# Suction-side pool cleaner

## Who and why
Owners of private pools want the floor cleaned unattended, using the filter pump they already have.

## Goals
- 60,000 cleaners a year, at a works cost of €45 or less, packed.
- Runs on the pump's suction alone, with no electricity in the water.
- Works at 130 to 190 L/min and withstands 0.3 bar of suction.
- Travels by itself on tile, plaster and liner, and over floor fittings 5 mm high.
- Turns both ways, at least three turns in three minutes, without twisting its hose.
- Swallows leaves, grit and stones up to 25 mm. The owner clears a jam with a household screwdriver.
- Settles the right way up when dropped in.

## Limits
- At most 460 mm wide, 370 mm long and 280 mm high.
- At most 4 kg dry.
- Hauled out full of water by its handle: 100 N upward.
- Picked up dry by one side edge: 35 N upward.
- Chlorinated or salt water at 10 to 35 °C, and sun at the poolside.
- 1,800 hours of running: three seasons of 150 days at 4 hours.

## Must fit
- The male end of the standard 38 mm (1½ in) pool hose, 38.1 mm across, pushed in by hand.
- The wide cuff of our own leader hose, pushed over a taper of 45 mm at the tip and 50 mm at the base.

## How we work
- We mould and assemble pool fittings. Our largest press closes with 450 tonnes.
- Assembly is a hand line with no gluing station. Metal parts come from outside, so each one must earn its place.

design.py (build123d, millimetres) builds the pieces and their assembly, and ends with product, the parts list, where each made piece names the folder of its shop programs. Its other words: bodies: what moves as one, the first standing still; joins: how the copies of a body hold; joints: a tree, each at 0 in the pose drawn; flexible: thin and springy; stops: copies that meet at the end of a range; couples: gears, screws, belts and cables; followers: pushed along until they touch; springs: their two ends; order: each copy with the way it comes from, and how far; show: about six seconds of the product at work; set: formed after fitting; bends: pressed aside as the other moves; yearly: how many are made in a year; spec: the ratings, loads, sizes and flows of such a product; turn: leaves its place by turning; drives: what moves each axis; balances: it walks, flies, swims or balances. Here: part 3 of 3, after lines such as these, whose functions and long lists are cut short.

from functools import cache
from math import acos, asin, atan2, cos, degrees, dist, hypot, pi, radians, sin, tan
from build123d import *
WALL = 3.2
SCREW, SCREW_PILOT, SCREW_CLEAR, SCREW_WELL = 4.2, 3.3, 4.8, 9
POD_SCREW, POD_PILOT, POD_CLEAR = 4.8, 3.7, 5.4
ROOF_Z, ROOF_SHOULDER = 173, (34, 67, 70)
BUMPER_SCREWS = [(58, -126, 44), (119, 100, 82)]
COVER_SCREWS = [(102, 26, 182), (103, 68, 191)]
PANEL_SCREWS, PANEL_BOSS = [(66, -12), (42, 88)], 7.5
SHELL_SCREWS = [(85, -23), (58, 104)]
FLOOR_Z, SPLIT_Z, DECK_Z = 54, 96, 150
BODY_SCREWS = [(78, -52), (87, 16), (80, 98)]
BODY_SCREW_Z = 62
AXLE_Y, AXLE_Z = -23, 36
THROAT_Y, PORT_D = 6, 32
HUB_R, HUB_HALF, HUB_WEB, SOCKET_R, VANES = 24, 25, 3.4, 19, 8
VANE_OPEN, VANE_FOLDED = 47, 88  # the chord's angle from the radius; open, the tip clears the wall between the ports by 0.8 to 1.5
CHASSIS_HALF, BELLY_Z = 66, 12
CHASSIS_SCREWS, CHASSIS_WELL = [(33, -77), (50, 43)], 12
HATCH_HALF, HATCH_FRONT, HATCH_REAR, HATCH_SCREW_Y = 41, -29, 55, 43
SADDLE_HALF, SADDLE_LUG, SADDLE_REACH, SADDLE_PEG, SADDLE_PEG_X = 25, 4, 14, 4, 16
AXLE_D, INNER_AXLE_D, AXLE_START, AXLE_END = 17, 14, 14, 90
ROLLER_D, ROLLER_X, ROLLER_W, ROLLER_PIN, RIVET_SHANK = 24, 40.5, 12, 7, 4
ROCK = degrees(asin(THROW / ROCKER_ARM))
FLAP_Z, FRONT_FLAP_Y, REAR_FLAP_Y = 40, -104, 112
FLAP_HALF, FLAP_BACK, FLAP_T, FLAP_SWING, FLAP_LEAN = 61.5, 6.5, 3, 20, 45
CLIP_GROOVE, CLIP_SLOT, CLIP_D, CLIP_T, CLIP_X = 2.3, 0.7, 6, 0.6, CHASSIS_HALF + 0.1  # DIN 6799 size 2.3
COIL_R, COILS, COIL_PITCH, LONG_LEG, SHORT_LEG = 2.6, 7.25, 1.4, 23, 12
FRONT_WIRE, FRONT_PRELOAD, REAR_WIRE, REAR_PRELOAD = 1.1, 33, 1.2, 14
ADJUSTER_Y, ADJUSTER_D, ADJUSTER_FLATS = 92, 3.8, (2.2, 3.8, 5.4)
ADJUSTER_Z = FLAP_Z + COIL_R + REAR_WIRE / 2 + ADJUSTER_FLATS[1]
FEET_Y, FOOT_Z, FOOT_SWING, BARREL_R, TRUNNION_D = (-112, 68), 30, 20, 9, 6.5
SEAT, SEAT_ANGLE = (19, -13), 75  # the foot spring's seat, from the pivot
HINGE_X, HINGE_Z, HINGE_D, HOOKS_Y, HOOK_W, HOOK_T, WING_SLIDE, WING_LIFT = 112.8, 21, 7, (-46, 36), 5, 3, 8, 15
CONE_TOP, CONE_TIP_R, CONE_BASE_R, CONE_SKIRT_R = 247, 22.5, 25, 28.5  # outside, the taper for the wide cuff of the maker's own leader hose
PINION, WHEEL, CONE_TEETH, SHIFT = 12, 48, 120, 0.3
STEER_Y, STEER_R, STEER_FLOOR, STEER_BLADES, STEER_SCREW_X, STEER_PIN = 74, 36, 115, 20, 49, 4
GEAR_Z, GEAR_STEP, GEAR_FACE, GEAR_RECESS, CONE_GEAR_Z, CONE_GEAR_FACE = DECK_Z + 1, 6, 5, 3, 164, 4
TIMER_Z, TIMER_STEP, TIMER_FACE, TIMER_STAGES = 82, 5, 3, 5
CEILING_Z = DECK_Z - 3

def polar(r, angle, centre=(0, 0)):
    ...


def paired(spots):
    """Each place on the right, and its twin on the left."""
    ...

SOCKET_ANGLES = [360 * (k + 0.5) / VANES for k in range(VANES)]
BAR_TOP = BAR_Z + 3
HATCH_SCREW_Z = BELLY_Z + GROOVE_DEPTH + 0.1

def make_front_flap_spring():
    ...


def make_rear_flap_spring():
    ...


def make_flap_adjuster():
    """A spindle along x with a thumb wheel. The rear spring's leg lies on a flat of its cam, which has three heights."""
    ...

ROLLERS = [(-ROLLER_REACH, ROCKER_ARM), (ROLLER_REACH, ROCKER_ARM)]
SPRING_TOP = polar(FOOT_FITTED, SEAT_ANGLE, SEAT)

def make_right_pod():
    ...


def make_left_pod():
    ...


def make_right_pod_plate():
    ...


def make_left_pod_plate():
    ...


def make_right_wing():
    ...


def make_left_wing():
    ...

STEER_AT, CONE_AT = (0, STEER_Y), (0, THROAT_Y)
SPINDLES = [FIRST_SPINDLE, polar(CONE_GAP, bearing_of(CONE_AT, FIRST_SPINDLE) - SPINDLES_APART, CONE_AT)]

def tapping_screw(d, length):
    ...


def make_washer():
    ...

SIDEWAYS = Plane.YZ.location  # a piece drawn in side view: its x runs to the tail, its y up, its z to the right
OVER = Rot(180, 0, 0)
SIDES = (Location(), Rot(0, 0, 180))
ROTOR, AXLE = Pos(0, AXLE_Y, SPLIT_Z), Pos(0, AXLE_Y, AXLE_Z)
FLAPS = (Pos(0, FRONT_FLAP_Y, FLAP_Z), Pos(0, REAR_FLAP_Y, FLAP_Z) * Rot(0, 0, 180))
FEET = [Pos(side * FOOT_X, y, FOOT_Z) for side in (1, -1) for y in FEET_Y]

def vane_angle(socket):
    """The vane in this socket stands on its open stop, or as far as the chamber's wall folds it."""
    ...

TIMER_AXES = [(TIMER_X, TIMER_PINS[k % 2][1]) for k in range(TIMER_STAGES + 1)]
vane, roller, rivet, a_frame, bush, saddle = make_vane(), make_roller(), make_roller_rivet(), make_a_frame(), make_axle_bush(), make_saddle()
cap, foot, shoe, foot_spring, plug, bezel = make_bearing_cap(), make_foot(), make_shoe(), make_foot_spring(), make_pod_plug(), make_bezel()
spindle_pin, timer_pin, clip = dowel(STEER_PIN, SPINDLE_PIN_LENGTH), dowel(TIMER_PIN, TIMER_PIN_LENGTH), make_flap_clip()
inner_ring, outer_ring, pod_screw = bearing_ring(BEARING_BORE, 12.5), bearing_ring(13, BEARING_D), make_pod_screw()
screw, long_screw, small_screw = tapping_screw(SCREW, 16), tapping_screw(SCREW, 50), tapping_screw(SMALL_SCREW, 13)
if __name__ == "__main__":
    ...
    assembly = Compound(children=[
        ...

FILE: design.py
        *[place * side * SIDEWAYS * Pos(0, 0, CLIP_X) * Rot(0, 0, -90) * clip for place in FLAPS for side in SIDES],  # Flap clip
        FLAPS[0] * SIDEWAYS * make_front_flap_spring(),  # Front flap spring-1
        FLAPS[1] * SIDEWAYS * make_rear_flap_spring(),  # Rear flap spring-1
        Pos(0, ADJUSTER_Y, ADJUSTER_Z) * make_flap_adjuster(),  # Flap adjuster-1
        *[AXLE * turn * saddle for turn in (Rot(0, 180, 0), Location())],  # Saddle
        *[AXLE * side * SIDEWAYS * bush for side in SIDES],  # Axle bush
        *[AXLE * side * SIDEWAYS * a_frame for side in SIDES],  # A-frame
        *[AXLE * side * SIDEWAYS * Pos(*spot, ROLLER_X + ROLLER_W / 2) * roller for side in SIDES for spot in ROLLERS],  # Roller
        *[AXLE * side * SIDEWAYS * Pos(*spot) * rivet for side in SIDES for spot in ROLLERS],  # Roller rivet
        SIDEWAYS * make_right_pod(),  # Right pod-1
        SIDEWAYS * make_left_pod(),  # Left pod-1
        SIDEWAYS * make_right_pod_plate(),  # Right pod plate-1
        SIDEWAYS * make_left_pod_plate(),  # Left pod plate-1
        *[AXLE * side * SIDEWAYS * plug for side in SIDES],  # Pod plug
        *[place * SIDEWAYS * foot for place in FEET],  # Foot
        *[place * Pos(0, 0, -FOOT_Z) * shoe for place in FEET],  # Shoe
        *[place * Pos(0, *SEAT) * Rot(SEAT_ANGLE - 90, 0, 0) * foot_spring for place in FEET],  # Foot spring
        Location() * make_right_wing(),  # Right wing-1
        Location() * make_left_wing(),  # Left wing-1
        *[AXLE * side * SIDEWAYS * Pos(0, 0, AXLE_END + 3) * pod_screw for side in SIDES],  # Pod screw
        *[Pos(x, y, BODY_SCREW_Z) * OVER * long_screw for x, y in paired(BODY_SCREWS)],  # Body screw
        *[Pos(x, y, CEILING_Z) * OVER * screw for x, y in paired(SHELL_SCREWS)],  # Shell screw
        *[Pos(x, y, z - 3.5) * OVER * screw for x, y, z in paired(BUMPER_SCREWS)],  # Bumper screw
        *[Pos(x, y, BAR_TOP) * OVER * screw for x, y in paired(CHASSIS_SCREWS)],  # Chassis screw
        Pos(0, HATCH_SCREW_Y, HATCH_SCREW_Z) * OVER * screw,  # Throat screw-1
        *[Pos(x, y, z - WALL) * OVER * small_screw for x, y, z in paired(COVER_SCREWS + [(*spot, ROOF_Z) for spot in PANEL_SCREWS])],  # Cover screw
        *[Pos(x, y, STEER_FLOOR) * OVER * small_screw for x, y in paired([(STEER_SCREW_X, STEER_Y)])],  # Steering screw
        Pos(0, AXLE_Y - SADDLE_REACH, AXLE_Z + SADDLE_LUG) * make_washer(),  # Saddle washer-1
        Pos(0, AXLE_Y - SADDLE_REACH, AXLE_Z + SADDLE_LUG + 0.8) * tapping_screw(SCREW, 25),  # Saddle screw-1
    ])


def made(name, material, finish, **more):
    return name, {"folder": name.lower().replace(" ", "_").replace("-", "_"), "material": material, "finish": finish, **more}


def copies(name, *numbers):
    return [f"{name}-{k}" for k in numbers]


def each(names, way, travel):
    return [{"put": [name], "from": way, "travel": travel} for name in names]


def hinge(name, on, moves, at, axis, **more):
    return {"name": name, "type": "hinge", "on": on, "moves": moves, "at": list(at), "axis": axis, **more}


WHITE, GREY, BLACK, TEAL, RED = "#e2dfe0 plastic", "#d5d3d8 plastic", "#1c1c1e plastic", "#2a93a8 plastic", "#d0282a plastic"
ACETAL, NATURAL, PAD = "acetal (POM)", "#ece8dc plastic", "#bfbbb2 plastic"
TO_RIGHT, TO_LEFT, ABOVE, BELOW = [1, 0, 0], [-1, 0, 0], [0, 0, 1], [0, 0, -1]
HANDS = [("Right", 1, 1), ("Left", -1, 2)]  # name, sign of x, number of its copies
FOOT_BODIES = [f"{hand.lower()} {end} foot" for hand, _, _ in HANDS for end in ("front", "rear")]
TIMER_WHEELS = ["Timer impeller-1", *copies("Timer gear", 1, 2, 3, 4), "Timer output gear-1"]
TIMER_BODIES = ["timer impeller", "timer gear 1", "timer gear 2", "timer gear 3", "timer gear 4", "steering cam"]
STEER_WHEELS = ["Steering turbine-1", "Spindle gear-1", "Spindle gear-2", "Hose cone-1"]
STEER_BODIES = ["steering turbine", "spindle gear 1", "spindle gear 2", "hose cone"]
ROLLER_SPOTS = [(side * (ROLLER_X + ROLLER_W / 2), AXLE_Y + side * y, SPLIT_Z) for side in (1, -1) for y, _ in ROLLERS]
# Each flap: its name, y of its rod, sign of y toward the throat, number of its copies, and its spring's wire.
FLAP_ENDS = [("Front", FRONT_FLAP_Y, 1, 1, FRONT_WIRE), ("Rear", REAR_FLAP_Y, -1, 2, REAR_WIRE)]


def pod_steps(hand, side, n):
    """Feet and springs are laid in the open pod, and its plate is welded on."""
    inward, feet = [-side, 0, 0], (2 * n - 1, 2 * n)
    return [*[{"group": f"foot {k}", "steps": [{"put": [f"Foot-{k}"]}, *each([f"Shoe-{k}"], BELOW, 8),
                                              *each([f"Foot spring-{k}"], [0, *polar(1, SEAT_ANGLE)], 8)]} for k in feet],
            {"group": f"{hand} pod", "steps": [{"put": [f"{hand} pod-1"]}, *each([f"@foot {k}" for k in feet], inward, 45),
                                               *each([f"{hand} pod plate-1"], inward, 20)]}]


def pod_fitting(hand, side, n):
    outward = [side, 0, 0]
    return [*each([f"@{hand} pod"], outward, 26), *each([f"Pod screw-{n}"], outward, 50),
            {"put": [f"{hand} wing-1"], "path": [[0, -WING_SLIDE + 0.4, 0], [side * 30, 0, 0]]}, *each([f"Pod plug-{n}"], outward, 20)]


STRIDES, BUMP_AT = 22, 13  # quarter turns of the turbine


def stride(k):
    loaded = {1: ("right front foot", "left rear foot"), 3: ("right rear foot", "left front foot")}.get(k % 4, ())
    bump = lambda at: max(0, 1 - abs(k - at) / 4)
    return {"move": {"turbine": 90 * k, "timer impeller": 360 * k, "hose cone": 5 * min(k, STRIDES - k, 9),
                     "front flap": FLAP_SWING * bump(BUMP_AT - 4), "rear flap": FLAP_SWING * bump(BUMP_AT + 4),
                     "right wing": 11 * bump(BUMP_AT), "left wing": 11 * bump(BUMP_AT),
                     **{foot: FOOT_SWING * (foot in loaded) for foot in FOOT_BODIES}},
            "seconds": 0.28, "steady": True}


product = {
    "name": "Walking suction pool cleaner with hinged-vane turbine",
    "yearly": 60000,
    "pieces": {
        **dict([
            made("Shell", "ASA", WHITE), made("Cover", "ASA", "#3f6bbd plastic"), made("Top panel", "ASA", WHITE), made("Bumper", "PP", BLACK),
            made("Upper body", "ABS", GREY), made("Lower body", "ABS", GREY), made("Rear screen", "PP", GREY),
            made("Float", "foam", "white foam"), made("Head float", "foam", "white foam"),  # stiff closed-cell foam
            made("Turbine case", "ABS", BLACK), made("Side plate", "ABS", BLACK), made("Turbine hub", ACETAL, BLACK), made("Vane", ACETAL, NATURAL),
            made("Turbine shaft", "stainless steel 316", "stainless steel"), made("Bearing cap", ACETAL, BLACK),
            made("Hose cone", "copolyester", "#343438 clear"), made("Cone bush", ACETAL, RED), made("Spindle gear", ACETAL, BLACK),
            made("Steering turbine", ACETAL, TEAL), made("Steering case", "ABS", GREY), made("Steering cam", ACETAL, RED),
            made("Timer case", "ABS", GREY), made("Timer lid", "ABS", GREY), made("Timer impeller", ACETAL, NATURAL),
            made("Timer gear", ACETAL, NATURAL), made("Timer output gear", ACETAL, NATURAL),
            made("Chassis", "ABS", GREY), made("Throat cover", "ABS", GREY), made("Bezel", "ABS", GREY),
            made("Front flap", "TPU", PAD), made("Rear flap", "TPU", PAD), made("Flap rod", "stainless steel 316", "stainless steel"),
            made("Front flap spring", "stainless steel 316", "stainless steel", flexible=True),
            made("Rear flap spring", "stainless steel 316", "stainless steel", flexible=True),
            made("Foot spring", "stainless steel 316", "stainless steel"), made("Flap adjuster", ACETAL, TEAL),
            made("Saddle", ACETAL, TEAL), made("Axle bush", ACETAL, TEAL), made("A-frame", "PP-GF30", NATURAL), made("Roller", ACETAL, BLACK),
            made("Right pod", "ABS", GREY), made("Left pod", "ABS", GREY), made("Right pod plate", "ABS", GREY), made("Left pod plate", "ABS", GREY),
            made("Pod plug", "TPU", GREY), made("Foot", ACETAL, GREY), made("Shoe", "TPU", PAD),
            made("Right wing", "PP", GREY), made("Left wing", "PP", GREY)]),
        "Bearing inner ring": {"bought": "ball bearing 608, open, acetal races and 316 balls", "material": ACETAL, "finish": BLACK, "grams": 1},
        "Bearing outer ring": {"bought": "ball bearing 608, open, acetal races and 316 balls", "material": ACETAL, "finish": BLACK, "grams": 4},
        "Roller rivet": {"bought": "shoulder rivet 7x13, shank 4, A4 stainless", "material": "stainless steel 316", "finish": "stainless steel",
                         "grams": 6, "set": True},
        "Flap clip": {"bought": "DIN6799 2.3", "material": "stainless steel 316", "finish": "stainless steel", "flexible": True},
        "Pod screw": {"bought": "hex washer head tapping screw ISO 7053 ST4.8x22, A4 stainless", "material": "stainless steel 316",
                      "finish": "stainless steel", "grams": 4,
                      "threads": [{"male": True, "d": POD_SCREW, "pitch": -1.6, "from": [0, 0, 0], "to": [0, 0, -22]}]},
        **{name: {"bought": size, "material": "stainless steel 316", "finish": "stainless steel"} for name, size in [
            ("Steering pin", "ISO2338 4x50"), ("Spindle pin", "ISO2338 4x20"), ("Timer pin", "ISO2338 3x50"),
            ("Saddle washer", "ISO7089 M4"), ("Saddle screw", "TAPPING 4.2x25"), ("Body screw", "TAPPING 4.2x50"),
            ("Shell screw", "TAPPING 4.2x16"), ("Bumper screw", "TAPPING 4.2x16"), ("Chassis screw", "TAPPING 4.2x16"),
            ("Throat screw", "TAPPING 4.2x16"), ("Cover screw", "TAPPING 3.5x13"), ("Steering screw", "TAPPING 3.5x13")]},
    },
    "bodies": {
        "body": ["Lower body-1"],
        "turbine": ["Turbine hub-1", "Turbine shaft-1", *copies("Bearing inner ring", 1, 2)],
        **{f"vane {k}": [f"Vane-{k}"] for k in range(1, VANES + 1)},
        **{f"{hand.lower()} rocker": [f"A-frame-{n}", *copies("Roller rivet", 2 * n - 1, 2 * n), f"{hand} pod-1", f"{hand} pod plate-1",
                                      f"Pod screw-{n}", f"Pod plug-{n}", *copies("Foot spring", 2 * n - 1, 2 * n)] for hand, _, n in HANDS},
        **{f"roller {k}": [f"Roller-{k}"] for k in range(1, 5)},
        **{name: [f"Foot-{k}", f"Shoe-{k}"] for k, name in enumerate(FOOT_BODIES, 1)},
        **{f"{hand.lower()} wing": [f"{hand} wing-1"] for hand, _, _ in HANDS},
        "front flap": ["Front flap-1"], "rear flap": ["Rear flap-1"], "flap adjuster": ["Flap adjuster-1"],
        **{name: [wheel] for name, wheel in zip(STEER_BODIES + TIMER_BODIES[:-1], STEER_WHEELS + TIMER_WHEELS)},
        "steering cam": ["Timer output gear-1", "Steering cam-1"],
    },
    "joins": [
        ["Turbine hub-1", "Turbine shaft-1", "overmould"],
        *[[f"Bearing inner ring-{n}", "Turbine shaft-1", "press"] for n in (1, 2)],
        *[[f"Bearing outer ring-{n}", f"Bearing cap-{n}", "press"] for n in (1, 2)],
        # These fits hold their pieces while the cleaner is put together; closed up, each of them is shut in as well.
        ["Cone bush-1", "Upper body-1", "press"], ["Steering pin-1", "Steering case-1", "press"],
        *[[f"{pin}-{n}", other, "press"] for pin, other in (("Timer pin", "Timer case-1"), ("Spindle pin", "Upper body-1")) for n in (1, 2)],
        ["Steering cam-1", "Timer output gear-1", "press"], ["Head float-1", "Top panel-1", "press"],
        *[[f"Float-{k}", "Lower body-1", "press"] for k in range(1, 5)],
        *[[f"{name}-{n}", "Chassis-1", "press"] for name in ("Bezel", "Axle bush") for n in (1, 2)],
        # These hold by themselves.
        *[[f"Flap clip-{k}", f"Flap rod-{(k + 1) // 2}", "snap"] for k in range(1, 5)],
        *[[f"Roller rivet-{k}", f"A-frame-{(k + 1) // 2}", "stake"] for k in range(1, 5)],
        *[[f"{hand} pod plate-1", f"{hand} pod-1", "weld"] for hand, _, _ in HANDS],  # ultrasonic, on a ridge that melts flat
        *[[f"{name}-{n}", f"{hand} pod-1", "press"] for hand, _, n in HANDS for name in ("A-frame", "Pod plug")],
        *[[f"Shoe-{k}", f"Foot-{k}", "snap"] for k in range(1, 5)],
    ],
    "joints": [
        hinge("turbine", "body", "turbine", (0, AXLE_Y, SPLIT_Z), TO_RIGHT),
        *[hinge(f"vane {k}", "turbine", f"vane {k}", (0, *polar(SOCKET_R, a, (AXLE_Y, SPLIT_Z))), TO_RIGHT,
                range=[vane_angle(a) - VANE_FOLDED, vane_angle(a) - VANE_OPEN], holds_by="load") for k, a in enumerate(SOCKET_ANGLES, 1)],
        *[hinge(f"{hand.lower()} rocker", "body", f"{hand.lower()} rocker", (side * CHASSIS_HALF, AXLE_Y, AXLE_Z), TO_RIGHT,
                range=[-ROCK - 0.2, ROCK + 0.2]) for hand, side, _ in HANDS],
        *[hinge(f"roller {k}", "right rocker" if spot[0] > 0 else "left rocker", f"roller {k}", spot, TO_RIGHT)
          for k, spot in enumerate(ROLLER_SPOTS, 1)],
        *[hinge(name, f"{name.split()[0]} rocker", name, place.position, TO_RIGHT, range=[0, FOOT_SWING]) for name, place in zip(FOOT_BODIES, FEET)],
        *[hinge(f"{hand.lower()} wing", f"{hand.lower()} rocker", f"{hand.lower()} wing", (side * HINGE_X, 0, HINGE_Z), [0, -side, 0],
                range=[0, WING_LIFT], holds_by="load") for hand, side, _ in HANDS],
        *[hinge(f"{end.lower()} flap", "body", f"{end.lower()} flap", (0, y, FLAP_Z), [way, 0, 0], range=[0, FLAP_SWING])
          for end, y, way, _, _ in FLAP_ENDS],
        hinge("flap adjuster", "body", "flap adjuster", (0, ADJUSTER_Y, ADJUSTER_Z), TO_RIGHT, holds_by=["Rear flap spring-1", "Flap adjuster-1"]),
        *[hinge(name, "body", name, (*spot, GEAR_Z), ABOVE) for name, spot in zip(STEER_BODIES, [STEER_AT, *SPINDLES, CONE_AT])],
        *[hinge(name, "body", name, (*spot, TIMER_Z), ABOVE) for name, spot in zip(TIMER_BODIES, TIMER_AXES)],
    ],
    "stops": [
        *[{"joint": f"vane {k}", "at": vane_angle(a) - VANE_OPEN, "between": [f"Vane-{k}", "Turbine hub-1"]} for k, a in enumerate(SOCKET_ANGLES, 1)],
        *[{"joint": name, "at": at, "between": [f"Foot-{k}", f"{name.split()[0].title()} pod-1"]} for k, name in enumerate(FOOT_BODIES, 1)
          for at in (0, FOOT_SWING)],
        *[{"joint": f"{hand.lower()} wing", "at": at, "between": [f"{hand} wing-1", f"{hand} pod-1"]} for hand, _, _ in HANDS
          for at in (0, WING_LIFT)],
        *[{"joint": f"{end.lower()} flap", "at": at, "between": [f"{end} flap-1", other]} for end, _, _, n, _ in FLAP_ENDS
          for at, other in ((0, f"Bezel-{n}"), (FLAP_SWING, "Chassis-1"))],
    ],
    "couples": [
        *[{"follows": STEER_BODIES[k], "drive": STEER_BODIES[k + 1], "ratio": -count / PINION, "between": STEER_WHEELS[k:k + 2]}
          for k, count in ((2, CONE_TEETH), (1, WHEEL), (0, WHEEL))],
        *[{"follows": TIMER_BODIES[k + 1], "drive": TIMER_BODIES[k], "ratio": -PINION / WHEEL, "between": [TIMER_WHEELS[k + 1], TIMER_WHEELS[k]]}
          for k in range(TIMER_STAGES)],
    ],
    "followers": [
        # no spring or weight: the two rollers of a fork straddle the eccentric, which drives the rocker both ways
        *[{"joint": f"{hand.lower()} rocker", "between": [f"Roller-{2 * n}", "Turbine hub-1"], "toward": side} for hand, side, n in HANDS],
        # no spring or weight: the flow opens each vane to its stop, and the wall folds it on the way back, where it carries no load
        *[{"joint": f"vane {k}", "between": [f"Vane-{k}", "Turbine case-1"], "toward": 1} for k in range(1, VANES + 1)],
    ],
    "springs": [
        *[{"copy": f"Foot spring-{k}", "from": [name, list((place * Pos(0, *SEAT)).position)],
           "to": [f"{name.split()[0]} rocker", list((place * Pos(0, *SPRING_TOP)).position)]}
          for k, (name, place) in enumerate(zip(FOOT_BODIES, FEET), 1)],
        *[{"copy": f"{end} flap spring-1", "from": ["body", [-way * COILS * COIL_PITCH / 2, y + way * LONG_LEG, FLAP_Z + COIL_R]],
           "to": [f"{end.lower()} flap", [way * COILS * COIL_PITCH / 2, y - way * (FLAP_BACK - FLAP_T - wire / 2),
                                          FLAP_Z - SHORT_LEG]]} for end, y, way, _, wire in FLAP_ENDS],
    ],
    "bends": [["Rear flap spring-1", "Flap adjuster-1"]],  # the cam moves the leg, and it is the coils that wind up
    # All power is water that the pool's pump draws through the hose: there are no cables, boards or sensors.
    # The turbine sweeps 123 cm3 a turn. Less 15 % for friction, that is 0.25 N m at 0.15 bar and 0.5 N m stalled at 0.3 bar;
    # at 630 rpm half of 150 L/min drives it, and the rest slips past the folded vanes.
    # A turn is two strides of up to 9.7. The flaps hold some 400 Pa, 12 to 20 N of hold-down, which the feet turn into 4 to 7 N of thrust.
    # The cam goes round in some two minutes and times three turns of about 380, 190 and 300 degrees, the last one the other way.
    "drives": [
        {"joint": "turbine", "by": ["Turbine case-1", "Turbine hub-1"], "rated": 0.25, "peak": 0.45, "speed": 3800},
        {"joint": "hose cone", "by": ["Steering case-1", "Steering turbine-1"], "rated": 0.6, "peak": 1.2, "speed": 20},
        {"joint": "timer impeller", "by": ["Timer case-1", "Timer impeller-1"], "rated": 0.0004, "peak": 0.0008, "speed": 2700},
    ],
    "balances": True,
    "order": [
        {"group": "turbine", "steps": [
            {"put": ["Turbine shaft-1"]}, *each(["Turbine hub-1"], TO_RIGHT, 130),  # these two leave the hub's mould as one
            *each(copies("Vane", *range(1, VANES + 1)), TO_RIGHT, 55),
            *each(["Turbine case-1"], TO_LEFT, 110), *each(["Side plate-1"], TO_RIGHT, 55),
            *[step for n, way in ((1, TO_RIGHT), (2, TO_LEFT)) for step in (
                {"put": [f"Bearing inner ring-{n}", f"Bearing outer ring-{n}"], "from": way, "travel": 12}, *each([f"Bearing cap-{n}"], way, 12))]]},
        {"group": "timer", "steps": [
            {"put": ["Timer case-1"]}, *each(copies("Timer pin", 1, 2), ABOVE, 55), *each(TIMER_WHEELS, ABOVE, 50),
            *each(["Timer lid-1", "Steering cam-1"], ABOVE, 15)]},
        {"group": "lower body", "steps": [
            {"put": ["Lower body-1"]}, *each(["@timer", "@turbine", *copies("Float", 1, 2, 3, 4), "Rear screen-1"], ABOVE, 80)]},
        {"group": "steering", "steps": [{"put": ["Steering case-1"]}, *each(["Steering pin-1", "Steering turbine-1"], ABOVE, 55)]},
        {"group": "upper body", "steps": [
            {"put": ["Upper body-1"]}, *each(["@steering", *copies("Steering screw", 1, 2)], BELOW, 65),
            *each(["Cone bush-1", *copies("Spindle pin", 1, 2), *STEER_WHEELS[1:]], ABOVE, 40)]},
        *pod_steps(*HANDS[0]), *pod_steps(*HANDS[1]),
        *[{"group": f"{hand} fork", "steps": [
            {"put": [f"A-frame-{n}"]},
            *each([*copies("Roller", 2 * n - 1, 2 * n), *copies("Roller rivet", 2 * n - 1, 2 * n)], [-side, 0, 0], 25)]} for hand, side, n in HANDS],
        {"group": "chassis", "steps": [
            {"put": ["Chassis-1"]}, *each(["Saddle-1"], ABOVE, 30),
            *[{"put": [f"@{hand} fork"], "path": [[-side * 27.6, 0, 0.4], [0, 0, 35]]} for hand, side, _ in HANDS],
            *each(["Axle bush-1"], TO_RIGHT, 35), *each(["Axle bush-2"], TO_LEFT, 35),
            *each(["Saddle-2", "Saddle washer-1", "Saddle screw-1", "Flap adjuster-1", "Bezel-1", "Bezel-2"], ABOVE, 40),
            *[step for end, _, way, n, _ in FLAP_ENDS for step in (
                {"group": f"{end} flap", "steps": [{"put": [f"{end} flap-1"]}, *each([f"{end} flap spring-1"], ABOVE, 20)]},
                *each([f"@{end} flap"], BELOW, 40), *each([f"Flap rod-{n}"], TO_RIGHT, 145),
                *each(copies("Flap clip", 2 * n - 1, 2 * n), ABOVE, 16))],
            *pod_fitting(*HANDS[0]), *pod_fitting(*HANDS[1])]},
        {"group": "top panel", "steps": [{"put": ["Top panel-1"]}, *each(["Head float-1"], BELOW, 30)]},
        {"put": ["Shell-1"]}, *each(["Cover-1", "@top panel"], ABOVE, 90), *each(copies("Cover screw", *range(1, 9)), BELOW, 45),
        *each(["@upper body"], BELOW, 210), *each(copies("Shell screw", 1, 2, 3, 4), BELOW, 30),
        *each(["@lower body"], BELOW, 110), *each(copies("Body screw", *range(1, 7)), BELOW, 65),
        *each(["Bumper-1"], BELOW, 60), *each(copies("Bumper screw", 1, 2, 3, 4), BELOW, 70),
        *each(["@chassis"], BELOW, 110), *each(copies("Chassis screw", 1, 2, 3, 4), BELOW, 60),
        {"put": ["Throat cover-1"], "turn": {"at": [0, HATCH_FRONT, BELLY_Z + 3], "axis": TO_LEFT, "angle": 12}, "path": [[0, 4, -1], [0, 0, -40]]},
        *each(["Throat screw-1"], BELOW, 25),
    ],
    "show": [stride(k) for k in range(1, STRIDES + 1)],
    "spec": {
        "size": [410, 320, None], "grams": 3600,
        # the 0.3 bar is suction: the hose lies that far below the pool's pressure
        "flows": [{"of": "water", "bar": 0.3, "in": [0, THROAT_Y, BELLY_Z + 10], "out": [0, THROAT_Y, CONE_TOP - 5]}],
        # hauled out full of water by its handle, and picked up dry by a wing
        "loads": [{"on": "Cover-1", "newtons": 100, "way": ABOVE, "at": [0, 135, 235]},
                  {"on": "Right wing-1", "newtons": 35, "way": ABOVE, "at": [175, 0, 15]}],
    },
}
